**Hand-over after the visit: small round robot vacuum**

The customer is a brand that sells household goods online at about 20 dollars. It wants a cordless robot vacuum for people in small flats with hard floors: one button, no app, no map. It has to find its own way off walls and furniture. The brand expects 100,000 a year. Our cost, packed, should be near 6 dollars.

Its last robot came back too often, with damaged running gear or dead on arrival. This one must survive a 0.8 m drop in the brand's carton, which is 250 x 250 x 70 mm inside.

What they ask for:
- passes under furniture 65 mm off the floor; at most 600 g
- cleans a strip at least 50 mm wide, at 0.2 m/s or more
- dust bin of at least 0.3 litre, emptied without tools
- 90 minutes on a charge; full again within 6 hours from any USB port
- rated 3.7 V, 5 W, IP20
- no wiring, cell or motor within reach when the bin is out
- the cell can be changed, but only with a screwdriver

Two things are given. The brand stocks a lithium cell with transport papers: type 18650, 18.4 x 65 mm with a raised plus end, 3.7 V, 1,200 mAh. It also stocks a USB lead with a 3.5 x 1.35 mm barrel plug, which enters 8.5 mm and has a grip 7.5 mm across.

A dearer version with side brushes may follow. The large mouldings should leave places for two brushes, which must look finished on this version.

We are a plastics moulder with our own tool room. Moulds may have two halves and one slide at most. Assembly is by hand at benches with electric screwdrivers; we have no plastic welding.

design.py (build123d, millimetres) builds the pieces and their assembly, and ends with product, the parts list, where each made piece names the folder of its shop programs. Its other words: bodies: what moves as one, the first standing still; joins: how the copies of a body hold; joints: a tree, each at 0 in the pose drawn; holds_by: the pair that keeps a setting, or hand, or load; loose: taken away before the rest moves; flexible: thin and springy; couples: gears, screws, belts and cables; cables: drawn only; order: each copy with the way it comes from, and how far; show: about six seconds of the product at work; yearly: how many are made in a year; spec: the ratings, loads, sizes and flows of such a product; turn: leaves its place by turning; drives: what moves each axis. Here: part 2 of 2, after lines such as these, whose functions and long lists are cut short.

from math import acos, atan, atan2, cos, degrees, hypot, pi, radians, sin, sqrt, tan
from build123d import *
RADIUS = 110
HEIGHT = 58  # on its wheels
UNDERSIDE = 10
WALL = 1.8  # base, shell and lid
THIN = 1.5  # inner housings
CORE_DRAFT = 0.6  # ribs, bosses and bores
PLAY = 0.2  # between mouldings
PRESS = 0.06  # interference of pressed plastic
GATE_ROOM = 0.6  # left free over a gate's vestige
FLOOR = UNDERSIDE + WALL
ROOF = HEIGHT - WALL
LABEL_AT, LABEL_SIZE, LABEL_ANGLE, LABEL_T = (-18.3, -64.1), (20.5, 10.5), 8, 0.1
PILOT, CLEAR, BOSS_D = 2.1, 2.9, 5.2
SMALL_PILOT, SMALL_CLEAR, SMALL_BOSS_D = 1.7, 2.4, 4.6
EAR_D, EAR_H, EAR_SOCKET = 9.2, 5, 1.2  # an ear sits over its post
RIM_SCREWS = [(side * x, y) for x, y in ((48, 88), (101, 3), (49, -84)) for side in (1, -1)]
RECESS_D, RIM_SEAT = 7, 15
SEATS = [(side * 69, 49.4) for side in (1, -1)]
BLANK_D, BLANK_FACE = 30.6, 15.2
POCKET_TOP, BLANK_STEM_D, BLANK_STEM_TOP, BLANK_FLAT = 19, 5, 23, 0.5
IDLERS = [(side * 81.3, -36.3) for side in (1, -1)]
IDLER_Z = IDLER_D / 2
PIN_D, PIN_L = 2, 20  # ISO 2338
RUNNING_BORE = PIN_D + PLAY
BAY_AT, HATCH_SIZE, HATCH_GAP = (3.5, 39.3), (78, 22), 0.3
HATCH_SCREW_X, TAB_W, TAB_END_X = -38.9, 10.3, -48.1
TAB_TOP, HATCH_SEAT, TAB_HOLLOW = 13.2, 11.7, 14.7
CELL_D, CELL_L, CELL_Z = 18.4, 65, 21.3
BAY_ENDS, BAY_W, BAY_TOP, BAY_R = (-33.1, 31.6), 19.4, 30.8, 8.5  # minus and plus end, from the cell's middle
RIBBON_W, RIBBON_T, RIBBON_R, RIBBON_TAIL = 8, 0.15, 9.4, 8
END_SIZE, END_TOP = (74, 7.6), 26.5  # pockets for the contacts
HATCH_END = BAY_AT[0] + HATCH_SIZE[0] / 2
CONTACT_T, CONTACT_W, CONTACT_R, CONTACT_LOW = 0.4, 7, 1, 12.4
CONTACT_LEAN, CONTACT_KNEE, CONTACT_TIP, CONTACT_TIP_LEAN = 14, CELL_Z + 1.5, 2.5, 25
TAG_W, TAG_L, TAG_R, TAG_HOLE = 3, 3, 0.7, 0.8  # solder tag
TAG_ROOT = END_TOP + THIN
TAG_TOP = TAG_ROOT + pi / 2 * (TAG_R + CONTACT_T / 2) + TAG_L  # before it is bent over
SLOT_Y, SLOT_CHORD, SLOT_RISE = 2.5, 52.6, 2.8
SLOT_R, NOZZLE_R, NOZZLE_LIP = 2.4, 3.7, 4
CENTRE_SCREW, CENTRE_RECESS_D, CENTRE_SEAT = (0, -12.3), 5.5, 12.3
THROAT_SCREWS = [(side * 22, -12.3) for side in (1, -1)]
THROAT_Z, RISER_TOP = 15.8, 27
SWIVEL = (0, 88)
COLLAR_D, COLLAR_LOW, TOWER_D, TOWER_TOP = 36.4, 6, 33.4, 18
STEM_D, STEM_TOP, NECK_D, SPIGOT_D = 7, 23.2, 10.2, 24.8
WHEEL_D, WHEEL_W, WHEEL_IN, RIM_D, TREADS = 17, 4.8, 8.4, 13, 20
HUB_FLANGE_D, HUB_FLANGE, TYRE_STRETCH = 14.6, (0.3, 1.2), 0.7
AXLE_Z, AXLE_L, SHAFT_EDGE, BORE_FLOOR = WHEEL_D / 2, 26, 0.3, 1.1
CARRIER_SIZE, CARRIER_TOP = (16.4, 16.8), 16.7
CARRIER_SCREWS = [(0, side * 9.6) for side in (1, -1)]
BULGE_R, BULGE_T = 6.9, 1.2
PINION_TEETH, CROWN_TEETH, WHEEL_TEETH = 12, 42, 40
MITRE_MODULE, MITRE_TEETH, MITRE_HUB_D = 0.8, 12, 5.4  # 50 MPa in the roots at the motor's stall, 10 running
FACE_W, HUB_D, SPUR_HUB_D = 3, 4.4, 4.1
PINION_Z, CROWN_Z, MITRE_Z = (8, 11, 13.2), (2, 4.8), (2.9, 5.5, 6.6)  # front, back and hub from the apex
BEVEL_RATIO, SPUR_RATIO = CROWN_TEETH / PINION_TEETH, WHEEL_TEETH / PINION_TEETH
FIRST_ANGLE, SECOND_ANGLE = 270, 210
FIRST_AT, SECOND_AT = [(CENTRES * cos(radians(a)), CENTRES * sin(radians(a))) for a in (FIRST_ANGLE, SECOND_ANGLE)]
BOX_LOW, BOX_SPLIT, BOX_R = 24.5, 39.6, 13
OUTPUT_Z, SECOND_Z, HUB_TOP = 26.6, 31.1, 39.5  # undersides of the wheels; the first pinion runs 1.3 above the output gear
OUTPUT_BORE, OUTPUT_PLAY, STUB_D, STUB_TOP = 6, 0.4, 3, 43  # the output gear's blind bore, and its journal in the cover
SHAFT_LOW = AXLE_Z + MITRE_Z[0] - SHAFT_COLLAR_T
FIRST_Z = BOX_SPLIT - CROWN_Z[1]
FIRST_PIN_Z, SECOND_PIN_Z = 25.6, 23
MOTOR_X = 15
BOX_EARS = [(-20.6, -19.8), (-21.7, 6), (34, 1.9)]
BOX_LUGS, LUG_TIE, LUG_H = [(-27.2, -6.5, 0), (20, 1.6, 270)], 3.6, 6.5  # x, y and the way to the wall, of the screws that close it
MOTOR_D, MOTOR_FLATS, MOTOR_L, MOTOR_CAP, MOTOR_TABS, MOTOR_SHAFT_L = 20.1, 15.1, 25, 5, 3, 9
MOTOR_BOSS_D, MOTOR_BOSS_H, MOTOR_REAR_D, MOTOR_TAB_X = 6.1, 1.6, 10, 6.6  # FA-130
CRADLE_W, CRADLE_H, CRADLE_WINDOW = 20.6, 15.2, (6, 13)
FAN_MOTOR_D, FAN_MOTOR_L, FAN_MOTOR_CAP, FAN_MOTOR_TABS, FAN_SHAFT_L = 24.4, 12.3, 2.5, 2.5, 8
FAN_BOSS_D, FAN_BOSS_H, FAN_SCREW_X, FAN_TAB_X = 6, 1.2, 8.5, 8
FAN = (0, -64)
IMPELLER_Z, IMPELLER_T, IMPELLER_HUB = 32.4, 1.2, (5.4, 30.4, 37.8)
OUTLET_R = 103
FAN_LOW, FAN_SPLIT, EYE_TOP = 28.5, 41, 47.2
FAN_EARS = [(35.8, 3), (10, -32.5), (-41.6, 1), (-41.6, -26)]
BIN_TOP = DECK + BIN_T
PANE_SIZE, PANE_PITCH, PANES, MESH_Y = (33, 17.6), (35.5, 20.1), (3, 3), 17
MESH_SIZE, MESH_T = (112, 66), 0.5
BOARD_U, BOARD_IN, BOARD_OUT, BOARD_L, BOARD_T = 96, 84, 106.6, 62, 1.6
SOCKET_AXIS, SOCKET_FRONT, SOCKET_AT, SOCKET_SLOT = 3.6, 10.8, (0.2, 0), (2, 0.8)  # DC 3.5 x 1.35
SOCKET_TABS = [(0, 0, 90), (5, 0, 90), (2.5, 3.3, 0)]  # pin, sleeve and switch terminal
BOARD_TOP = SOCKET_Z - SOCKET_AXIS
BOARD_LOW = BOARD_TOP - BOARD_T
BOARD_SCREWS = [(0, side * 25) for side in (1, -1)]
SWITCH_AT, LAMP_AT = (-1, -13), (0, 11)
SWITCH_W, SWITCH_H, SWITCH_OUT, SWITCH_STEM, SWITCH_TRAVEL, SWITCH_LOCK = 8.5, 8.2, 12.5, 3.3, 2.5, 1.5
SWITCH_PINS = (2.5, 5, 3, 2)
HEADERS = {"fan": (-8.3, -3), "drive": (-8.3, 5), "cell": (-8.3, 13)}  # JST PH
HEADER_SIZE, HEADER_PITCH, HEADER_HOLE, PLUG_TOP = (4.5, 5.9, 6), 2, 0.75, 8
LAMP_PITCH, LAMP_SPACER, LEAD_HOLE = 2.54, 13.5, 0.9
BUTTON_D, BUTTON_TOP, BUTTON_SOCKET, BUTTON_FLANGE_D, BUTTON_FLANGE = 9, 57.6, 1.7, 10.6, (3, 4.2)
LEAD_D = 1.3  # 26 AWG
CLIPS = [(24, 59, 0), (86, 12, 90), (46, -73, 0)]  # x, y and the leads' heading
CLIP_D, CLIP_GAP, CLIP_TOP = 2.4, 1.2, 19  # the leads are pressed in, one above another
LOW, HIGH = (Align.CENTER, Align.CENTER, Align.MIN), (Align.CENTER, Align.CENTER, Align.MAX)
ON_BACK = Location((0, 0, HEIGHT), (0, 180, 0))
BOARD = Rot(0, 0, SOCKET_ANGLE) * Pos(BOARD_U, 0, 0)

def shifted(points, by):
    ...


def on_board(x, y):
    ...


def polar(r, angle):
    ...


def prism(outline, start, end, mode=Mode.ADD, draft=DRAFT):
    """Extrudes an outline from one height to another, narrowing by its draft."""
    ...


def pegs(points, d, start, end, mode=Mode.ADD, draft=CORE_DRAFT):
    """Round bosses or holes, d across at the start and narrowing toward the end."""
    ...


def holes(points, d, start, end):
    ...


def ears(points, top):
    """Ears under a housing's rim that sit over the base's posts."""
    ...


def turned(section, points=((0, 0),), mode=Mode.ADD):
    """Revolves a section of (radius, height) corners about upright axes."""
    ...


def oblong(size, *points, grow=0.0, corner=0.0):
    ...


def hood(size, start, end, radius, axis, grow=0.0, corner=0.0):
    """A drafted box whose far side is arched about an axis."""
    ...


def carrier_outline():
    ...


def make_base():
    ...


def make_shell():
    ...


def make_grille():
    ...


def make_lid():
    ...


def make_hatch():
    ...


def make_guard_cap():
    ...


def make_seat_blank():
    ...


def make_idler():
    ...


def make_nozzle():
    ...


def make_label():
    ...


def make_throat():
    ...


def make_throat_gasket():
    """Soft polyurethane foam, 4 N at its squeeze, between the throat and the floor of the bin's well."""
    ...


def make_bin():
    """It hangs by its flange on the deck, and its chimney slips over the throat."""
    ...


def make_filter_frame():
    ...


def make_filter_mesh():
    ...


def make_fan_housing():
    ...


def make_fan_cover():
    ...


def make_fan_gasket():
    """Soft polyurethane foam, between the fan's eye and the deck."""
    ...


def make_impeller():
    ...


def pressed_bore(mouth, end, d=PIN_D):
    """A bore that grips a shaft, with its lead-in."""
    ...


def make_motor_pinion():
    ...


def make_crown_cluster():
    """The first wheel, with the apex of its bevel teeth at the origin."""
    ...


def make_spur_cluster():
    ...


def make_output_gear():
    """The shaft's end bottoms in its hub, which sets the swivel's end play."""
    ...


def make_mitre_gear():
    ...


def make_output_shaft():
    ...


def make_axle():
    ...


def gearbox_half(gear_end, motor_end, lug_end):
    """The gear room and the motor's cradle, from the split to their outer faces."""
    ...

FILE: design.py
def make_gearbox():
    """It carries the swivel too, so that the drive is built and tried by itself and goes into the base in one piece."""
    floor = BOX_LOW + THIN
    with BuildPart() as box:
        ears(BOX_EARS, BOX_SPLIT)
        gearbox_half(BOX_LOW, BOX_SPLIT - CRADLE_H / 2 - THIN, BOX_SPLIT - LUG_H)
        pegs([(0, 0)], SPIGOT_D + 0.1, BOX_LOW, TOWER_TOP + PLAY)  # enters the roof of the base's tower
        chamfer(box.faces().sort_by(Axis.Z)[0].edges(), 0.4)
        pegs([(0, 0)], SPIGOT_D - 2 * THIN + 0.3, TOWER_TOP, BOX_LOW, Mode.SUBTRACT)
        pegs([(0, 0)], NECK_D + PLAY, BOX_LOW, TOWER_TOP)  # the swivel's bearing and thrust face
        pegs([(0, 0)], STEM_D + PLAY, TOWER_TOP, STEM_TOP + 3 * PLAY, Mode.SUBTRACT)
        pegs([(0, 0)], HUB_D, floor, OUTPUT_Z - OUTPUT_PLAY)
        pegs([FIRST_AT], HUB_D, floor, SECOND_Z - PLAY - 0.1)
        pegs([SECOND_AT], HUB_D, floor, OUTPUT_Z - PLAY - 0.1)
        pegs([SECOND_AT], HUB_D, BOX_LOW, SECOND_PIN_Z - 1.2)
        holes([(0, 0)], RUNNING_BORE, STEM_TOP, OUTPUT_Z)
        holes([FIRST_AT], PIN_D - PRESS / 2, FIRST_PIN_Z, SECOND_Z)
        holes([SECOND_AT], PIN_D - PRESS / 2, SECOND_PIN_Z, SECOND_Z)
        holes([lug[:2] for lug in BOX_LUGS], SMALL_PILOT, BOX_SPLIT, BOX_SPLIT - LUG_H + 1)
    return box.part


def make_gearbox_cover():
    roof, low = BOX_SPLIT + CRADLE_H / 2, HUB_TOP + GATE_ROOM
    with BuildPart() as cover:
        pegs(BOX_EARS, EAR_D, BOX_SPLIT, BOX_SPLIT + THIN, draft=0)
        gearbox_half(roof + THIN, roof + THIN, BOX_SPLIT + THIN)
        pins = [([spot], PIN_D + 0.1, z + PIN_L + PLAY) for spot, z in ((FIRST_AT, FIRST_PIN_Z), (SECOND_AT, SECOND_PIN_Z))]
        for spots, bore, end in (([(0, 0)], STUB_D + PLAY, roof), *pins):
            pegs(spots, bore + 2.7, roof, low)
            holes(spots, bore, low, end)
            pegs(spots, bore + 0.7, low, low + 0.6, Mode.SUBTRACT, 35)
        for spots, bore, end in pins:  # the bores' floors keep the pins down, and the bosses are cored above them
            pegs(spots, bore, roof + THIN, end + THIN, Mode.SUBTRACT)
        window = (MOTOR_X + MOTOR_L - CRADLE_WINDOW[0] / 2, FIRST_AT[1])  # over the motor's end cap
        prism(oblong(CRADLE_WINDOW, window, corner=1), roof, roof + THIN, Mode.SUBTRACT, 0)
        holes(BOX_EARS, CLEAR, BOX_SPLIT, BOX_SPLIT + THIN)
        holes([lug[:2] for lug in BOX_LUGS], SMALL_CLEAR, BOX_SPLIT, BOX_SPLIT + THIN)
    return cover.part


def axle_groove(mode=Mode.SUBTRACT):
    with Locations(Location((0, 0, AXLE_Z), (0, 90, 0))):
        Cylinder(RUNNING_BORE / 2, CARRIER_SIZE[0] + 2, mode=mode)


def make_carrier():
    with BuildPart() as carrier:
        prism(carrier_outline(), AXLE_Z, CARRIER_TOP, draft=CORE_DRAFT)
        pegs([(0, 0)], NECK_D, CARRIER_TOP, TOWER_TOP - 0.05)
        pegs([(0, 0)], STEM_D, TOWER_TOP - 0.05, STEM_TOP)
        chamfer(carrier.faces().sort_by(Axis.Z)[-1].edges(), 0.4)
        prism(oblong(CARRIER_SIZE, grow=-THIN, corner=0.6), AXLE_Z, AXLE_Z + MITRE_Z[2] + PLAY / 2, Mode.SUBTRACT, CORE_DRAFT)  # backs both gears
        holes([(0, 0)], RUNNING_BORE, AXLE_Z, STEM_TOP)
        holes(CARRIER_SCREWS, SMALL_PILOT, AXLE_Z, CARRIER_TOP - THIN)
        axle_groove()
    return carrier.part


def make_axle_cover():
    size = CARRIER_SIZE[0] - 0.2, 2 * BULGE_R
    room = CARRIER_SIZE[0] - 2 * THIN, 2 * (BULGE_R - BULGE_T)
    with BuildPart() as cover:
        prism(carrier_outline(), AXLE_Z, AXLE_Z - THIN, draft=0)
        add(hood(size, AXLE_Z, AXLE_Z - BULGE_R, BULGE_R - 0.6, Axis.X))
        add(hood(room, AXLE_Z, AXLE_Z - BULGE_R + BULGE_T, BULGE_R - BULGE_T - 0.6, Axis.X), mode=Mode.SUBTRACT)
        tongue = (CARRIER_SIZE[1] / 2 - THIN - 0.1) - room[1] / 2
        prism(oblong((room[0] - 0.8, tongue), *[(0, side * (room[1] + tongue) / 2) for side in (1, -1)]), AXLE_Z, AXLE_Z + 1.2, draft=0)
        holes(CARRIER_SCREWS, SMALL_CLEAR, AXLE_Z - THIN, AXLE_Z)
        axle_groove()
    return cover.part


def make_wheel_hub():
    """The axle's end bottoms in it."""
    (low, high), rim, bore = HUB_FLANGE, RIM_D / 2, AXLE_L / 2 - WHEEL_IN
    with BuildPart() as hub:
        turned([(0, 0), (HUB_D / 2, 0), (HUB_D / 2, low), (HUB_FLANGE_D / 2, low), (HUB_FLANGE_D / 2, high), (rim, high), (rim - 0.05, WHEEL_W - 0.9),
                (rim - 0.3, WHEEL_W), (rim - 1.2, WHEEL_W), (rim - 1.3, low + THIN), (HUB_D / 2 + 0.1, low + THIN), (HUB_D / 2, bore + BORE_FLOOR), (0, bore + BORE_FLOOR)])
        pressed_bore(0, bore)
    return hub.part


def make_tyre():
    with BuildPart() as tyre:
        Cylinder(WHEEL_D / 2, WHEEL_W - HUB_FLANGE[1], align=LOW)
        fillet(tyre.edges().filter_by(GeomType.CIRCLE), 0.6)
        Hole((RIM_D - TYRE_STRETCH) / 2)
        with PolarLocations(WHEEL_D / 2 + 0.2, TREADS, 180 / TREADS):
            Cylinder(0.6, WHEEL_W, align=LOW, mode=Mode.SUBTRACT)
    return tyre.part


# Electrics


def contact_legs():
    """The flat lengths of the contact's back, leaf and tip; the cell presses the knee between the last two back by 0.7."""
    mid = CONTACT_R + CONTACT_T / 2
    back = TAG_TOP - CONTACT_LOW - CONTACT_R - CONTACT_T
    leaf = (CONTACT_KNEE - CONTACT_LOW - CONTACT_R - CONTACT_T) / cos(radians(CONTACT_LEAN))
    return back, leaf, CONTACT_TIP, mid


def contact_back_outline(top):
    """Half the back leg: shoulders under the pocket's roof, and the tag that passes through it."""
    return [(CONTACT_W / 2, CONTACT_LOW + CONTACT_R + CONTACT_T), (CONTACT_W / 2, END_TOP - 0.1), (TAG_W / 2, END_TOP - 0.1), (TAG_W / 2, top)]


def make_cell_contact(fitted=True):
    """Its back lies on x = 0, and the leaf leans toward +x. Once it is fitted, its tag is bent over the roof."""
    back, leaf, tip, mid = contact_legs()
    side = contact_back_outline(TAG_ROOT if fitted else TAG_TOP)
    with BuildPart() as contact:
        with BuildSketch(Plane.YZ):
            Polygon(*side, *[(-y, z) for y, z in side[::-1]], align=None)
            with Locations((0, TAG_TOP - TAG_L / 2)):
                Circle(TAG_HOLE / 2, mode=Mode.SUBTRACT)
        extrude(amount=CONTACT_T)
        if fitted:
            with BuildSketch(Plane.XZ):
                with BuildLine():
                    bend = JernArc((CONTACT_T / 2, TAG_ROOT), (0, 1), TAG_R + CONTACT_T / 2, 90)
                    PolarLine(bend @ 1, TAG_L, direction=bend % 1)
                trace(line_width=CONTACT_T)
            extrude(amount=TAG_W / 2, both=True)
            holes([(-TAG_R - TAG_L / 2, 0)], TAG_HOLE, TAG_ROOT, TAG_TOP)
        with BuildSketch(Plane.XZ):
            with BuildLine():
                fold = JernArc((CONTACT_T / 2, side[0][1]), (0, -1), mid, 180 - CONTACT_LEAN)
                rise = PolarLine(fold @ 1, leaf, direction=fold % 1)
                knee = JernArc(rise @ 1, rise % 1, mid, CONTACT_LEAN + CONTACT_TIP_LEAN)
                PolarLine(knee @ 1, tip, direction=knee % 1)
            trace(line_width=CONTACT_T)
        extrude(amount=CONTACT_W / 2, both=True)
    return contact.part


def board_outline():
    with BuildSketch() as sketch:
        with Locations((-BOARD_U, 0)):
            Circle(BOARD_OUT)
        with Locations((BOARD_IN - BOARD_U, 0)):
            Rectangle(RADIUS, BOARD_L, align=(Align.MIN, Align.CENTER), mode=Mode.INTERSECT)
    return sketch.sketch


def make_board():
    with BuildPart() as board:
        with BuildSketch():
            add(board_outline())
            with Locations(*BOARD_SCREWS):
                Circle(CLEAR / 2, mode=Mode.SUBTRACT)
            with Locations(SWITCH_AT):
                with GridLocations(*SWITCH_PINS):
                    Circle(LEAD_HOLE / 2, mode=Mode.SUBTRACT)
            with Locations(LAMP_AT):
                with GridLocations(0, LAMP_PITCH, 1, 2):
                    Circle(LEAD_HOLE / 2, mode=Mode.SUBTRACT)
            with Locations(*HEADERS.values()):
                with GridLocations(0, HEADER_PITCH, 1, 2):
                    Circle(HEADER_HOLE / 2, mode=Mode.SUBTRACT)
            for x, y, angle in SOCKET_TABS:
                with Locations(*shifted([(x, y)], SOCKET_AT)):
                    SlotOverall(*SOCKET_SLOT, rotation=angle, mode=Mode.SUBTRACT)
        extrude(amount=BOARD_T)
    return board.part


def make_button():
    """Its socket's mouth is z = 0."""
    high = BUTTON_TOP - (BOARD_TOP + SWITCH_OUT - BUTTON_SOCKET)
    with BuildPart() as button:
        pegs([(0, 0)], BUTTON_D, BUTTON_FLANGE[1], high, draft=CORE_DRAFT)
        fillet(button.faces().sort_by(Axis.Z)[-1].edges(), 0.6)
        pegs([(0, 0)], BUTTON_FLANGE_D, *BUTTON_FLANGE, draft=0)  # flange under the shell's guide
        pegs([(0, 0)], BUTTON_D, BUTTON_FLANGE[0], 0)
        prism(oblong((SWITCH_STEM - PRESS, SWITCH_STEM - PRESS)), 0, BUTTON_SOCKET, Mode.SUBTRACT, 0)
        pegs([(0, 0)], SWITCH_STEM - 0.7, BUTTON_SOCKET, high - THIN, Mode.SUBTRACT)
    return button.part


# Bought parts


def make_screw(d, length):
    """A thread-forming pan head with a cross recess."""
    head, high = {2.2: (4.2, 1.8), 2.6: (4.9, 2.1), 2: (4, 1.6)}[d]
    tip = [(0.1 * d, -length), (d / 2, 0.8 * d - length)] if d != 2 else [(d / 2 - 0.25, -length), (d / 2, 0.25 - length)]
    with BuildPart() as screw:
        turned([(0, -length), *tip, (d / 2, 0), (head / 2, 0), (head / 2, high), (0, high)])
        fillet(screw.faces().sort_by(Axis.Z)[-1].edges(), 0.4 * high)
        with Locations(Pos(0, 0, high), Location((0, 0, high), (0, 0, 90))):
            Box(head / 2, 0.5, high / 2, align=HIGH, mode=Mode.SUBTRACT)
    return screw.part


def make_pin():
    with BuildPart() as pin:
        Cylinder(PIN_D / 2, PIN_L, align=LOW)
        chamfer(pin.edges().filter_by(GeomType.CIRCLE), 0.2)
    return pin.part


def make_cell():
    with BuildPart() as cell:
        Cylinder(CELL_D / 2, CELL_L - 1.2, align=LOW)
        chamfer(cell.edges().filter_by(GeomType.CIRCLE), 0.4)
        Cylinder(3.3, CELL_L, align=LOW)
    return cell.part


def make_ribbon():
    """Stuck to one wall of the bay, it runs round the cell, and its tail lies under the hatch. The cell's axis is its x."""
    side = BAY_W / 2 - (CELL_Z - UNDERSIDE) * tan(radians(CORE_DRAFT)) - RIBBON_T / 2
    with BuildPart() as ribbon:
        with BuildSketch(Plane.YZ):
            with BuildLine():
                stuck = PolarLine((side, 0.1), CELL_Z - FLOOR - 1, CORE_DRAFT - 90)
                loop = JernArc(stuck @ 0, -(stuck % 0), RIBBON_R, 270 - CORE_DRAFT)
                PolarLine(loop @ 1, RIBBON_TAIL, direction=loop % 1)
            trace(line_width=RIBBON_T)
        extrude(amount=RIBBON_W / 2, both=True)
    return ribbon.part


def make_motor(d, flats, length, cap, tabs, boss_d, boss_h, rear_d, tab_x, screw_x=0):
    """A brushed motor's can, with its front on z = 0."""
    with BuildPart() as motor:
        for inset, top, end in ((0, 0, cap - length), (1, cap - length, -length)):
            with BuildSketch(Plane.XY.offset(top)):
                Circle((d - inset) / 2)
                Rectangle(2 * d, flats - inset, mode=Mode.INTERSECT)
            extrude(amount=end - top)
        fillet(motor.faces().sort_by(Axis.Z)[-1].edges(), 0.9)
        Cylinder(boss_d / 2, boss_h, align=LOW)
        holes([(0, 0)], PIN_D + 0.04, -boss_h - 1, boss_h)
        pegs([(0, 0)], rear_d, -length, -length - 2 * tabs / 3, draft=0)
        with Locations((tab_x, 0, -length), (-tab_x, 0, -length)):
            Box(0.4, 2, tabs, align=HIGH)
        if screw_x:
            holes([(screw_x, 0), (-screw_x, 0)], 2, 0, -3)
    return motor.part


def make_motor_shaft(length, boss_h):
    with BuildPart() as rod:
        pegs([(0, 0)], PIN_D, -boss_h - 0.9, length, draft=0)
        chamfer(rod.edges().group_by(Axis.Z)[-1], 0.2)
    return rod.part


def make_switch():
    with BuildPart() as body:
        Box(SWITCH_W, SWITCH_W, SWITCH_H, align=LOW)
        chamfer(body.faces().sort_by(Axis.Z)[-1].edges(), 0.3)
        with Locations((0, 0, SWITCH_H)):
            Box(SWITCH_STEM + PLAY, SWITCH_STEM + PLAY, 3, mode=Mode.SUBTRACT)
        with Locations((0, 0, SWITCH_H - 0.7)):
            Box(SWITCH_STEM + 1.2, SWITCH_STEM + 1.2, SWITCH_TRAVEL + 1.2, align=HIGH, mode=Mode.SUBTRACT)
        with GridLocations(*SWITCH_PINS):
            Box(0.6, 0.3, 3.5, align=HIGH)
    return body.part


def make_switch_stem():
    with BuildPart() as stem:
        with Locations((0, 0, SWITCH_H - 1.75)):
            Box(SWITCH_STEM + 1, SWITCH_STEM + 1, 1, align=LOW)
            Box(SWITCH_STEM, SWITCH_STEM, SWITCH_OUT - SWITCH_H + 1.75, align=LOW)
        chamfer(stem.faces().sort_by(Axis.Z)[-1].edges(), 0.3)
    return stem.part


def make_socket():
    """DC 3.5 x 1.35 barrel socket; the plug enters from +x."""
    with BuildPart() as socket:
        with Locations((SOCKET_FRONT, 0, 0)):
            Box(2.5, 6.4, 6.5, align=(Align.MAX, Align.CENTER, Align.MIN))
            Box(11.5, 6.4, SOCKET_AXIS, align=(Align.MAX, Align.CENTER, Align.MIN))
        with Locations(Location((SOCKET_FRONT, 0, SOCKET_AXIS), (0, -90, 0))):
            Cylinder(2.6, 11.5, align=LOW)
            Cylinder(1.95, 8.5, align=LOW, mode=Mode.SUBTRACT)
        with Locations(Location((SOCKET_FRONT - 1, 0, SOCKET_AXIS), (0, -90, 0))):
            Cylinder(0.65, 8, align=LOW)
        with Locations(*[Location((x, y, -3), (0, 0, angle)) for x, y, angle in SOCKET_TABS]):
            Box(1.6, 0.3, 4.5, align=LOW)  # the terminals end under the plug's bore
        with Locations(Location((SOCKET_FRONT, 0, SOCKET_AXIS), (0, -90, 0))):
            Cylinder(1.95, 1, align=LOW, mode=Mode.SUBTRACT)
    return socket.part


def make_lamp():
    with BuildPart() as lamp:
        Cylinder(2, LAMP_SPACER, align=LOW)
        Cylinder(1.5, LAMP_SPACER + 5.2, align=LOW)
        fillet(lamp.faces().sort_by(Axis.Z)[-1].edges(), 1.4)
        with GridLocations(0, LAMP_PITCH, 1, 2):
            Box(0.5, 0.5, 3, align=HIGH)
    return lamp.part


def make_header():
    wide, long, high = HEADER_SIZE
    with BuildPart() as header:
        Box(wide, long, high, align=LOW)
        with Locations((0, 0, THIN)):
            Box(wide - 1, long - 1, high, align=LOW, mode=Mode.SUBTRACT)
            Box(wide, 1.6, high, align=(Align.MIN, Align.CENTER, Align.MIN), mode=Mode.SUBTRACT)  # keyway
        with GridLocations(0, HEADER_PITCH, 1, 2):
            Box(0.5, 0.5, 3.4, align=HIGH)
    return header.part


def make_plug():
    wide, long, high = HEADER_SIZE
    with BuildPart() as plug:
        with Locations((0, 0, THIN)):
            Box(wide - 0.97, long - 0.97, PLUG_TOP - THIN, align=LOW)
            Box(wide / 2, 1.4, PLUG_TOP - THIN, align=(Align.MIN, Align.CENTER, Align.MIN))  # key
        with Locations((0, 0, PLUG_TOP)):
            Box(wide, long, 1, align=HIGH)
    return plug.part


# Places


def up(spot, z, angle=0):
    """Upright, as the robot stands."""
    return ON_BACK * Location((*spot, z), (0, 0, angle))


def down(spot, z):
    return ON_BACK * Location((*spot, z), (180, 0, 0))


def across(spot, z, side, angle=0):
    """With its axis along +x or -x, and its own x turned from upright by an angle."""
    return ON_BACK * Plane((*spot, z), (0, 0, 1), (side, 0, 0)).location * Rot(0, 0, angle)


def mounted(spot):
    """On top of the board."""
    return ON_BACK * BOARD * Pos(*spot, BOARD_TOP)


def at(x, y, z):
    return [-x, y, HEIGHT - z]


def meshing(phase, heading):
    """The angle of a wheel whose gap takes a tooth of the pinion before it."""
    return heading + 180 + 180 / WHEEL_TEETH + (heading - phase) / SPUR_RATIO


CENTRE = (0, 0)
FIRST, SECOND = shifted([FIRST_AT, SECOND_AT], SWIVEL)
MOTOR = (MOTOR_X, FIRST[1])
FIRST_PHASE = 180 / CROWN_TEETH
SECOND_PHASE = meshing(FIRST_PHASE, SECOND_ANGLE - 60)
OUTPUT_PHASE = meshing(SECOND_PHASE, SECOND_ANGLE - 180)
CONTACT_X = END_SIZE[0] / 2 - PLAY
CONTACTS = [(BAY_AT[0] + side * CONTACT_X, BAY_AT[1]) for side in (1, -1)]

if __name__ == "__main__":
    pin, idler, blank, contact = make_pin(), make_idler(), make_seat_blank(), make_cell_contact()
    mitre, hub, tyre, header, plug = make_mitre_gear(), make_wheel_hub(), make_tyre(), make_header(), make_plug()
    screw, long_screw, small_screw, motor_screw = make_screw(2.6, 8), make_screw(2.6, 12), make_screw(2.2, 6), make_screw(2, 3)
    rim_screw = make_screw(2.6, 25)
    drive_motor = make_motor(MOTOR_D, MOTOR_FLATS, MOTOR_L, MOTOR_CAP, MOTOR_TABS, MOTOR_BOSS_D, MOTOR_BOSS_H, MOTOR_REAR_D, MOTOR_TAB_X)
    fan_motor = make_motor(FAN_MOTOR_D, 2 * FAN_MOTOR_D, FAN_MOTOR_L, FAN_MOTOR_CAP, FAN_MOTOR_TABS, FAN_BOSS_D, FAN_BOSS_H, FAN_BOSS_D, FAN_TAB_X, FAN_SCREW_X)
    assembly = Compound(children=[
        up(CENTRE, 0) * make_base(),  # Base-1
        up(CENTRE, 0) * make_shell(),  # Shell-1
        up(CENTRE, 0) * make_grille(),  # Grille-1
        up(CENTRE, ROOF) * make_lid(),  # Lid-1
        up(CENTRE, 0) * make_hatch(),  # Hatch-1
        up(SWIVEL, UNDERSIDE) * make_guard_cap(),  # Guard cap-1
        *[up(spot, BLANK_FACE) * blank for spot in SEATS],  # Seat blank
        *[across(spot, IDLER_Z, 1) * idler for spot in IDLERS],  # Idler
        *[across((x - PIN_L / 2, y), IDLER_Z, 1) * pin for x, y in IDLERS],  # Idler pin
        up(CENTRE, 0) * make_nozzle(),  # Nozzle-1
        up(LABEL_AT, UNDERSIDE - LABEL_T, LABEL_ANGLE) * make_label(),  # Label-1
        up(CENTRE, 0) * make_throat(),  # Throat-1
        up(CENTRE, THROAT_Z + THIN) * make_throat_gasket(),  # Throat gasket-1
        up(CENTRE, 0) * make_bin(),  # Dust bin-1
        up(CENTRE, BIN_TOP) * make_filter_frame(),  # Filter frame-1
        up((0, MESH_Y), BIN_TOP - MESH_T) * make_filter_mesh(),  # Filter mesh-1
        up(FAN, 0) * make_fan_housing(),  # Fan housing-1
        up(FAN, 0) * make_fan_cover(),  # Fan cover-1
        up(FAN, EYE_TOP) * make_fan_gasket(),  # Fan gasket-1
        up(FAN, 0) * make_impeller(),  # Impeller-1
        up(FAN, FAN_LOW) * fan_motor,  # Fan motor-1
        up(FAN, FAN_LOW) * make_motor_shaft(FAN_SHAFT_L, FAN_BOSS_H),  # Fan motor shaft-1
        up(SWIVEL, 0) * make_gearbox(),  # Gearbox-1
        up(SWIVEL, 0) * make_gearbox_cover(),  # Gearbox cover-1
        across(MOTOR, BOX_SPLIT, -1, 90) * drive_motor,  # Drive motor-1
        across(MOTOR, BOX_SPLIT, -1) * make_motor_shaft(MOTOR_SHAFT_L, MOTOR_BOSS_H),  # Drive motor shaft-1
        across(FIRST, BOX_SPLIT, -1) * make_motor_pinion(),  # Motor pinion-1
        up(FIRST, BOX_SPLIT, FIRST_PHASE) * make_crown_cluster(),  # Crown cluster-1
        up(SECOND, SECOND_Z, SECOND_PHASE) * make_spur_cluster(),  # Spur cluster-1
        up(SWIVEL, OUTPUT_Z, OUTPUT_PHASE) * make_output_gear(),  # Output gear-1
        up(FIRST, FIRST_PIN_Z) * pin,  # Gear pin-1
        up(SECOND, SECOND_PIN_Z) * pin,  # Gear pin-2
        up(SWIVEL, SHAFT_LOW) * make_output_shaft(),  # Output shaft-1
        down(SWIVEL, AXLE_Z) * mitre,  # Mitre gear-1
        across(SWIVEL, AXLE_Z, -1, 180 / MITRE_TEETH) * mitre,  # Mitre gear-2
        up(SWIVEL, 0) * make_carrier(),  # Carrier-1
        up(SWIVEL, 0) * make_axle_cover(),  # Axle cover-1
        across((-AXLE_L / 2, SWIVEL[1]), AXLE_Z, 1) * make_axle(),  # Axle-1
        *[across((side * WHEEL_IN, SWIVEL[1]), AXLE_Z, side) * hub for side in (1, -1)],  # Wheel hub
        *[across((side * (WHEEL_IN + HUB_FLANGE[1]), SWIVEL[1]), AXLE_Z, side) * tyre for side in (1, -1)],  # Tyre
        across((BAY_AT[0] - CELL_L / 2, BAY_AT[1]), CELL_Z, 1) * make_cell(),  # Cell-1
        up(BAY_AT, CELL_Z) * make_ribbon(),  # Pull ribbon-1
        *[up(spot, 0, angle) * contact for spot, angle in zip(CONTACTS, (180, 0))],  # Cell contact
        ON_BACK * BOARD * Pos(0, 0, BOARD_LOW) * make_board(),  # Board-1
        mounted(SWITCH_AT) * make_switch(),  # Power switch-1
        mounted(SWITCH_AT) * make_switch_stem(),  # Power switch stem-1
        mounted(SWITCH_AT) * Pos(0, 0, SWITCH_OUT - BUTTON_SOCKET) * make_button(),  # Button-1
        mounted(SOCKET_AT) * make_socket(),  # Charging socket-1
        mounted(LAMP_AT) * make_lamp(),  # Lamp-1
        *[mounted(spot) * header for spot in HEADERS.values()],  # Header
        *[mounted(spot) * plug for spot in HEADERS.values()],  # Lead plug
        *[down(spot, RIM_SEAT) * rim_screw for spot in RIM_SCREWS],  # Rim screw
        *[mounted(spot) * screw for spot in BOARD_SCREWS],  # Board screw
        *[up(spot, BOX_SPLIT + THIN) * long_screw for spot in shifted(BOX_EARS, SWIVEL)],  # Gearbox screw
        *[up(spot, BOX_SPLIT + THIN) * small_screw for spot in shifted([lug[:2] for lug in BOX_LUGS], SWIVEL)],  # Cover screw
        *[up(spot, FAN_SPLIT + THIN) * long_screw for spot in shifted(FAN_EARS, FAN)],  # Fan screw
        *[up((side * FAN_SCREW_X, FAN[1]), FAN_LOW + THIN) * motor_screw for side in (1, -1)],  # Motor screw
        *[up(spot, BLANK_STEM_TOP + THIN) * small_screw for spot in SEATS],  # Blank screw
        *[up(spot, THROAT_Z + THIN) * small_screw for spot in THROAT_SCREWS],  # Throat screw
        *[down(spot, AXLE_Z - THIN) * small_screw for spot in shifted(CARRIER_SCREWS, SWIVEL)],  # Carrier screw
        down(CENTRE_SCREW, CENTRE_SEAT) * small_screw,  # Centre screw-1
        down((HATCH_SCREW_X, BAY_AT[1]), HATCH_SEAT) * small_screw,  # Hatch screw-1
    ])


def made(name, material, finish, **more):
    return {name: {"folder": name.lower().replace(" ", "_"), "material": material, "finish": finish, **more}}


def copies(name, count):
    return [f"{name}-{k + 1}" for k in range(count)]


def put(names, way, travel):
    return {"put": names if isinstance(names, list) else [names], "from": way, "travel": travel}


def hinge(name, on, spot, z, axis):
    return {"name": name, "type": "hinge", "on": on, "moves": name, "at": at(*spot, z), "axis": axis}


def lead(colour, *points):
    return {"d": LEAD_D, "finish": colour + " plastic", "through": [["frame", at(*point)] for point in points]}


def clipped(clip, layer, way=1):
    """A lead's straight run through a clip."""
    x, y, heading = CLIPS[clip]
    return [(*spot, FLOOR + (layer + 0.6) * (LEAD_D + 0.1)) for spot in shifted([polar(k * way * CLIP_D, heading) for k in (-1, 0, 1)], (x, y))]


def plug_end(name, pole, heading, lane, high):
    """From a plug's pole up, over in a bend, and along the board to its end."""
    x, y = HEADERS[name]
    y += pole * HEADER_PITCH / 2
    top, end = BOARD_TOP + PLUG_TOP, heading * BOARD_L / 2
    path = [(x, y, top), (x, y, high - 4.2), (x + lane / 3, y + heading * 1.3, high - 1.2), (x + lane, y + heading * 4.5, high), (x + lane, end - heading * 3, high),
            (x + lane, end + heading * (high - 47.5), high - 3), (x + lane, end + heading * (high - 46), BOARD_LOW)]
    return [(*on_board(u, v), z) for u, v, z in path]


TOPSIDE, BELOW, LEFT, RIGHT = [0, 0, -1], [0, 0, 1], [-1, 0, 0], [1, 0, 0]
BLACK, GLOSS, GREY, WHITE = "#26262a plastic", "#1c1c20 plastic", "#46464c plastic", "white plastic"
# Both motors have knurled shafts, which are drawn plain
DRIVE_MOTOR, FAN_MOTOR = "small brushed DC motor 130, 3.7 V, 13000 rpm", "small brushed DC motor 300, 3.7 V 2 W, 11000 rpm"
SWITCH = "PCB latching push switch 8.5 x 8.5, self-locking"
GEARING = BEVEL_RATIO * SPUR_RATIO ** 2
EFFICIENCY = 0.7
TERMINAL_X, FAN_TAB_Z = MOTOR_X + MOTOR_L + MOTOR_TABS, FAN_LOW - FAN_MOTOR_L - FAN_MOTOR_TABS / 2
TAGS = [(x + side * (TAG_R + TAG_L / 2), y, TAG_ROOT + TAG_R + CONTACT_T) for (x, y), side in zip(CONTACTS, (1, -1))]

product = {
    "name": "Robot vacuum",
    "yearly": 100000,
    "pieces": {
        **made("Base", "ABS", BLACK), **made("Shell", "ABS", GLOSS), **made("Lid", "ABS", GLOSS), **made("Grille", "ABS", "#77747c plastic"),
        **made("Hatch", "ABS", GLOSS), **made("Guard cap", "PP", BLACK, flexible=True), **made("Seat blank", "ABS", BLACK), **made("Button", "ABS", GREY),
        **made("Idler", "acetal (POM)", "#303034 plastic"), **made("Nozzle", "TPE", "#38383c rubber"), **made("Label", "PET", WHITE),
        **made("Throat", "ABS", BLACK), **made("Throat gasket", "foam", GREY), **made("Dust bin", "PP", GREY),
        **made("Filter frame", "ABS", BLACK), **made("Filter mesh", "fabric", "white fabric"),
        **made("Fan housing", "ABS", BLACK), **made("Fan cover", "ABS", BLACK), **made("Fan gasket", "foam", GREY), **made("Impeller", "PP", "#dcdce0 plastic"),
        **made("Gearbox", "acetal (POM)", BLACK), **made("Gearbox cover", "acetal (POM)", BLACK),
        **made("Motor pinion", "acetal (POM)", WHITE), **made("Crown cluster", "PA6", WHITE), **made("Spur cluster", "acetal (POM)", WHITE),
        **made("Output gear", "PA6", WHITE), **made("Mitre gear", "acetal (POM)", WHITE),
        **made("Output shaft", "cold-heading steel C10C", "nickel"), **made("Axle", "cold-heading steel C10C", "nickel"),
        **made("Carrier", "PA6", GREY), **made("Axle cover", "acetal (POM)", GREY), **made("Wheel hub", "acetal (POM)", "light grey plastic"), **made("Tyre", "TPE", "grey rubber"),
        **made("Cell contact", "phosphor bronze", "nickel", flexible=True, set=True), **made("Board", "FR4", "green"),
        "Drive motor": {"bought": DRIVE_MOTOR, "material": "steel", "finish": "zinc steel", "grams": 16.6},
        "Drive motor shaft": {"bought": DRIVE_MOTOR, "material": "steel", "finish": "steel", "grams": 0.3},
        "Fan motor": {"bought": FAN_MOTOR, "material": "steel", "finish": "zinc steel", "grams": 21.6,
                      "threads": [{"male": False, "d": 2, "pitch": 0.4, "from": [side * FAN_SCREW_X, 0, 0], "to": [side * FAN_SCREW_X, 0, -3]} for side in (1, -1)]},
        "Fan motor shaft": {"bought": FAN_MOTOR, "material": "steel", "finish": "steel", "grams": 0.3},
        "Cell": {"bought": "lithium-ion cell 18650, 3.7 V, 1200 mAh", "material": "steel", "finish": "#1e78d2 plastic", "grams": 35},
        "Pull ribbon": {"bought": "woven polyester ribbon 8 x 0.15, 61 long", "material": "fabric", "finish": "black fabric", "grams": 0.05, "flexible": True},
        "Power switch": {"bought": SWITCH, "material": "pa66", "finish": "grey plastic", "grams": 1},
        "Power switch stem": {"bought": SWITCH, "material": "pom", "finish": WHITE, "grams": 0.1},
        "Charging socket": {"bought": "DC power jack DC-002 for a 3.5 x 1.35 plug, with break contact, 12 V 1 A", "material": "pbt", "finish": "black plastic", "grams": 0.6},
        "Lamp": {"bought": "LED lamp 3 mm, red, 2 V 5 mA, on a 13.5 mm spacer", "material": "epoxy", "finish": "red plastic", "grams": 0.3},
        "Header": {"bought": "JST PH header B2B-PH-K, 2 poles, 2 A", "material": "pa66", "finish": WHITE, "grams": 0.1},
        "Lead plug": {"bought": "JST PH plug PHR-2, 2 poles, 2 A", "material": "pa66", "finish": WHITE, "grams": 0.1},
        **{name: {"bought": "ISO2338 2x20"} for name in ("Idler pin", "Gear pin")},
        "Rim screw": {"bought": "TAPPING 2.6x25"},
        "Board screw": {"bought": "TAPPING 2.6x8"},
        **{name: {"bought": "TAPPING 2.6x12"} for name in ("Gearbox screw", "Fan screw")},

        **{name: {"bought": "TAPPING 2.2x6"} for name in ("Blank screw", "Throat screw", "Cover screw", "Carrier screw", "Hatch screw")},
        "Centre screw": {"bought": "TAPPING 2.2x6", "finish": "blackened steel"},
        "Motor screw": {"bought": "ISO7045 M2x3"},  # its nylon locking patch is not drawn
    },
    "bodies": {
        "frame": ["Base-1"],
        "guard cap": ["Guard cap-1"],
        "button": ["Power switch stem-1", "Button-1"],
        "swivel": ["Carrier-1", "Axle cover-1", *copies("Carrier screw", 2)],
        "axle": ["Axle-1", "Mitre gear-2", *copies("Wheel hub", 2), *copies("Tyre", 2)],
        "output shaft": ["Output shaft-1", "Output gear-1", "Mitre gear-1"],
        "spur cluster": ["Spur cluster-1"],
        "crown cluster": ["Crown cluster-1"],
        "drive rotor": ["Drive motor shaft-1", "Motor pinion-1"],
        "fan": ["Fan motor shaft-1", "Impeller-1"],
        "left idler": ["Idler-1"],
        "right idler": ["Idler-2"],
    },
    "joins": [
        *[[name, "Base-1", "stake"] for name in copies("Cell contact", 2)],  # the tag is bent over rather than upset
        *[[name, "Base-1", "press"] for name in [*copies("Idler pin", 2), *copies("Seat blank", 2)]],
        *[[name, "Gearbox-1", "press"] for name in copies("Gear pin", 2)],
        *[[name, "Axle-1", "press"] for name in ["Mitre gear-2", *copies("Wheel hub", 2)]],
        *[[name, "Output shaft-1", "press"] for name in ("Mitre gear-1", "Output gear-1")],
        *[[*pair, "press"] for pair in zip(copies("Tyre", 2), copies("Wheel hub", 2))],
        *[[*pair, "press"] for pair in zip(copies("Lead plug", 3), copies("Header", 3))],
        *[[name, "Board-1", "solder"] for name in ["Power switch-1", "Charging socket-1", "Lamp-1", *copies("Header", 3)]],
        ["Motor pinion-1", "Drive motor shaft-1", "press"], ["Impeller-1", "Fan motor shaft-1", "press"], ["Button-1", "Power switch stem-1", "press"],
        ["Lid-1", "Shell-1", "snap"], ["Filter frame-1", "Dust bin-1", "snap"], ["Label-1", "Base-1", "glue"], ["Filter mesh-1", "Filter frame-1", "glue"],
        ["Throat gasket-1", "Throat-1", "glue"], ["Fan gasket-1", "Fan cover-1", "glue"], ["Pull ribbon-1", "Base-1", "glue"],
    ],
    "joints": [
        hinge("output shaft", "frame", SWIVEL, OUTPUT_Z, TOPSIDE),
        hinge("swivel", "output shaft", SWIVEL, TOWER_TOP, TOPSIDE),  # its weight and side load go into the gearbox's neck, on the same axis
        hinge("axle", "swivel", SWIVEL, AXLE_Z, RIGHT),
        hinge("spur cluster", "frame", SECOND, SECOND_Z, TOPSIDE),
        hinge("crown cluster", "frame", FIRST, FIRST_Z, TOPSIDE),
        hinge("drive rotor", "frame", MOTOR, BOX_SPLIT, LEFT),
        hinge("fan", "frame", FAN, FAN_LOW, TOPSIDE),
        hinge("left idler", "frame", IDLERS[0], IDLER_Z, RIGHT),
        hinge("right idler", "frame", IDLERS[1], IDLER_Z, RIGHT),
        {"name": "button", "type": "slide", "on": "frame", "moves": "button", "at": at(*on_board(*SWITCH_AT), BOARD_TOP + SWITCH_H), "axis": BELOW,
         "range": [0, SWITCH_TRAVEL], "holds_by": ["Power switch-1", "Power switch stem-1"]},
        {"name": "guard cap", "type": "slide", "on": "frame", "moves": "guard cap", "at": at(*SWIVEL, UNDERSIDE), "axis": BELOW, "range": [0, 60], "loose": True,
         "holds_by": ["Guard cap-1", "Base-1"]},
    ],
    # A differential: the carrier swivels on the output shaft. While it keeps its heading, the shaft turns in it and
    # drives the axle; when a wall holds the wheels back, the shaft takes the carrier round.
    "couples": [
        {"follows": "axle", "drive": "swivel", "ratio": -1, "between": ["Mitre gear-2", "Mitre gear-1"]},
        {"follows": "spur cluster", "drive": "output shaft", "ratio": -SPUR_RATIO, "between": ["Spur cluster-1", "Output gear-1"]},
        {"follows": "crown cluster", "drive": "spur cluster", "ratio": -SPUR_RATIO, "between": ["Crown cluster-1", "Spur cluster-1"]},
        {"follows": "drive rotor", "drive": "crown cluster", "ratio": BEVEL_RATIO, "between": ["Motor pinion-1", "Crown cluster-1"]},
    ],
    # The drive motor gives 0.7 mN m at 10,500 rpm and 3.7 mN m at stall: 270 rpm at the wheels, 0.24 m/s.
    "drives": [
        {"joint": "output shaft", "by": ["Drive motor-1", "Drive motor shaft-1"], "rated": 0.0007 * GEARING * EFFICIENCY,
         "peak": 0.0037 * GEARING * EFFICIENCY, "speed": 10500 * 6 / GEARING},
        {"joint": "fan", "by": ["Fan motor-1", "Fan motor shaft-1"], "rated": 0.0011, "peak": 0.006, "speed": 9000 * 6},
    ],
    # Rails: 5 V 0.25 A from USB at the charging socket to the charger; 3.7 V from the cell, 0.8 A running and 2.7 A starting, through a 2 A
    # resettable fuse and its 4 A protection to the transistor that runs the motors. The power switch, which is the only stop, and the
    # socket's break contact turn that on in series, so the motors stand while the plug is in.
    # Cell: contacts, red and black lead, header 3. Drive motor, 0.25 A and 1.5 A stalled: 0.5 A resettable fuse, header 2.
    # Fan motor, 0.55 A and 1.6 A stalled: 0.75 A resettable fuse, header 1.
    # There are no brakes, encoders or sensors, and no lead crosses a joint.
    "cables": [
        lead("red", *plug_end("cell", 1, 1, -0.7, 51), (88, -6, 22), *clipped(1, 0), (84, 21, 15), (78, 31, 24), (62, 37, 28), (48, 39.3, 30.6), TAGS[0]),
        lead("black", *plug_end("cell", -1, 1, 0.7, 51), (89.5, -6, 23), *clipped(1, 1), (85.5, 22, 17), (79, 33, 24), (62, 42, 26), (46, 54, 22), (34, 59, 15),
             *clipped(0, 0, -1), (-16, 58, 14), (-32, 56, 20), (-39, 51, 27), (-38.5, 44, 30.6), TAGS[1]),
        lead("red", *plug_end("drive", 1, 1, -0.7, 52.5), (88, -4, 24), *clipped(1, 2), (85, 21, 19), (83, 32, 26), (76, 50, 29), (64, 63, 34),
             (51, MOTOR[1] - MOTOR_TAB_X, BOX_SPLIT), (TERMINAL_X, MOTOR[1] - MOTOR_TAB_X, BOX_SPLIT)),
        lead("black", *plug_end("drive", -1, 1, 0.7, 52.5), (89.5, -4, 25), *clipped(1, 3), (86.5, 21, 20), (84.5, 33, 26), (77.5, 52, 29), (64, 72, 35),
             (51, MOTOR[1] + MOTOR_TAB_X - 1, BOX_SPLIT), (TERMINAL_X, MOTOR[1] + MOTOR_TAB_X, BOX_SPLIT)),
        lead("red", *plug_end("fan", -1, -1, -0.7, 51), (61, -70, 24), (55, -72.5, 16), *clipped(2, 1, -1), (28, -70, 14), (16, FAN[1], FAN_TAB_Z), (FAN_TAB_X, FAN[1], FAN_TAB_Z)),
        lead("black", *plug_end("fan", 1, -1, 0.7, 51), (62, -71.5, 23), (55, -73, 14.5), *clipped(2, 0, -1), (20, -76, 13), (0, -76, 13.5), (-FAN_TAB_X, -70, 14.5),
             (-FAN_TAB_X, FAN[1], FAN_TAB_Z)),
    ],
    # The leads are soldered to the motors before these go in, and to the contacts' tags once they are bent over
    "order": [
        # Underside up: all that goes in now is pressed, staked or stuck.
        {"put": ["Base-1"]},
        {"group": "left idler", "steps": [{"put": ["Idler-1"]}, put("Idler pin-1", LEFT, 25)]},
        put("@left idler", BELOW, 25),
        {"group": "right idler", "steps": [{"put": ["Idler-2"]}, put("Idler pin-2", RIGHT, 25)]},
        put("@right idler", BELOW, 25),
        put(copies("Seat blank", 2), BELOW, 20),
        put(copies("Cell contact", 2), BELOW, 30),
        put("Pull ribbon-1", BELOW, 30),
        # Inside up
        put(copies("Blank screw", 2), TOPSIDE, 20),
        put("Nozzle-1", TOPSIDE, 40),
        put("Throat-1", TOPSIDE, 40),
        put(copies("Throat screw", 2), TOPSIDE, 30),
        put("Throat gasket-1", TOPSIDE, 30),
        {"group": "drive", "steps": [
            {"put": ["Output shaft-1"]}, put("Mitre gear-1", TOPSIDE, 25), put("Carrier-1", TOPSIDE, 30), put("Gearbox-1", TOPSIDE, 20),
            put("Output gear-1", TOPSIDE, 25), put(copies("Gear pin", 2), TOPSIDE, 25), put("Spur cluster-1", TOPSIDE, 25), put("Crown cluster-1", TOPSIDE, 25),
            {"group": "drive motor", "steps": [{"put": ["Drive motor-1", "Drive motor shaft-1"]}, put("Motor pinion-1", RIGHT, 15)]},
            put("@drive motor", TOPSIDE, 25), put("Gearbox cover-1", TOPSIDE, 20), put(copies("Cover screw", 2), TOPSIDE, 20)]},
        put("@drive", TOPSIDE, 40),
        put(copies("Gearbox screw", 3), TOPSIDE, 25),
        {"group": "fan", "steps": [{"put": ["Fan housing-1"]}, put(["Fan motor-1", "Fan motor shaft-1"], BELOW, 20), put(copies("Motor screw", 2), TOPSIDE, 20),
                                   put("Impeller-1", TOPSIDE, 20)]},
        put("@fan", TOPSIDE, 35),
        put("Fan cover-1", TOPSIDE, 15),
        put(copies("Fan screw", 4), TOPSIDE, 20),
        put("Fan gasket-1", TOPSIDE, 10),
        {"group": "board", "steps": [{"put": ["Board-1"]}, put(["Power switch-1", "Power switch stem-1"], TOPSIDE, 10),
                                     put(["Charging socket-1", "Lamp-1", *copies("Header", 3)], TOPSIDE, 10), put("Button-1", TOPSIDE, 10)]},
        put("@board", TOPSIDE, 20),
        put(copies("Board screw", 2), TOPSIDE, 30),
        put(copies("Lead plug", 3), TOPSIDE, 20),
        {"group": "shell", "steps": [{"put": ["Shell-1"]}, put("Grille-1", BELOW, 35)]},
        put("@shell", TOPSIDE, 50),
        {"group": "bin", "steps": [{"put": ["Dust bin-1"]}, {"group": "filter", "steps": [{"put": ["Filter frame-1"]}, put("Filter mesh-1", BELOW, 15)]},
                                   put("@filter", TOPSIDE, 20)]},
        put("@bin", TOPSIDE, 50),
        put("Lid-1", TOPSIDE, 20),
        # Underside up again, gripped across lid and base
        put(copies("Rim screw", 6), BELOW, 35),
        put("Centre screw-1", BELOW, 15),
        {"group": "axle", "steps": [{"put": ["Axle-1"]}, put("Mitre gear-2", LEFT, 15), put("Wheel hub-1", LEFT, 10), put("Wheel hub-2", RIGHT, 10),
                                    put("Tyre-1", LEFT, 10), put("Tyre-2", RIGHT, 10)]},
        put("@axle", BELOW, 20),
        put("Axle cover-1", BELOW, 15),
        put(copies("Carrier screw", 2), BELOW, 15),
        put("Cell-1", BELOW, 30),
        {"put": ["Hatch-1"], "turn": {"at": at(HATCH_END, BAY_AT[1], UNDERSIDE + WALL / 2), "axis": [0, 1, 0], "angle": -12}, "path": [[1.4, 0, 0.3], [0, 0, 20]]},
        put("Hatch screw-1", BELOW, 15),
        put("Label-1", BELOW, 10),
        put("Guard cap-1", BELOW, 20),
    ],
    "show": [
        {"move": {"guard cap": 60}, "seconds": 0.8},
        {"move": {"button": SWITCH_TRAVEL}, "seconds": 0.3},
        {"move": {"button": SWITCH_LOCK}, "light": True, "seconds": 0.2},
        {"move": {"output shaft": 1080, "swivel": -1080, "left idler": 680, "right idler": 680, "fan": 5400}, "seconds": 1.8, "steady": True},
        {"move": {"output shaft": 1370, "swivel": -1170, "fan": 9900}, "seconds": 1.5, "steady": True},
        {"move": {"output shaft": 2450, "swivel": -2250, "left idler": 320, "right idler": -280, "fan": 15300}, "seconds": 1.8, "steady": True},
    ],
    "spec": {"size": [2 * RADIUS, 2 * RADIUS, 60], "grams": 521, "volts": 3.7, "watts": 5, "ip": 20, "run_hours": 1.5,
             "flows": [{"of": "air", "bar": 0.003, "in": at(0, SLOT_Y + 1, NOZZLE_LIP + 1), "out": at(0, MESH_Y, BIN_TOP - 3), "bore": 4},
                       {"of": "air", "bar": 0.003, "in": at(0, MESH_Y, ROOF - 2), "out": at(-25, 3 - OUTLET_R, IMPELLER_Z + 3), "bore": 2}]},
}
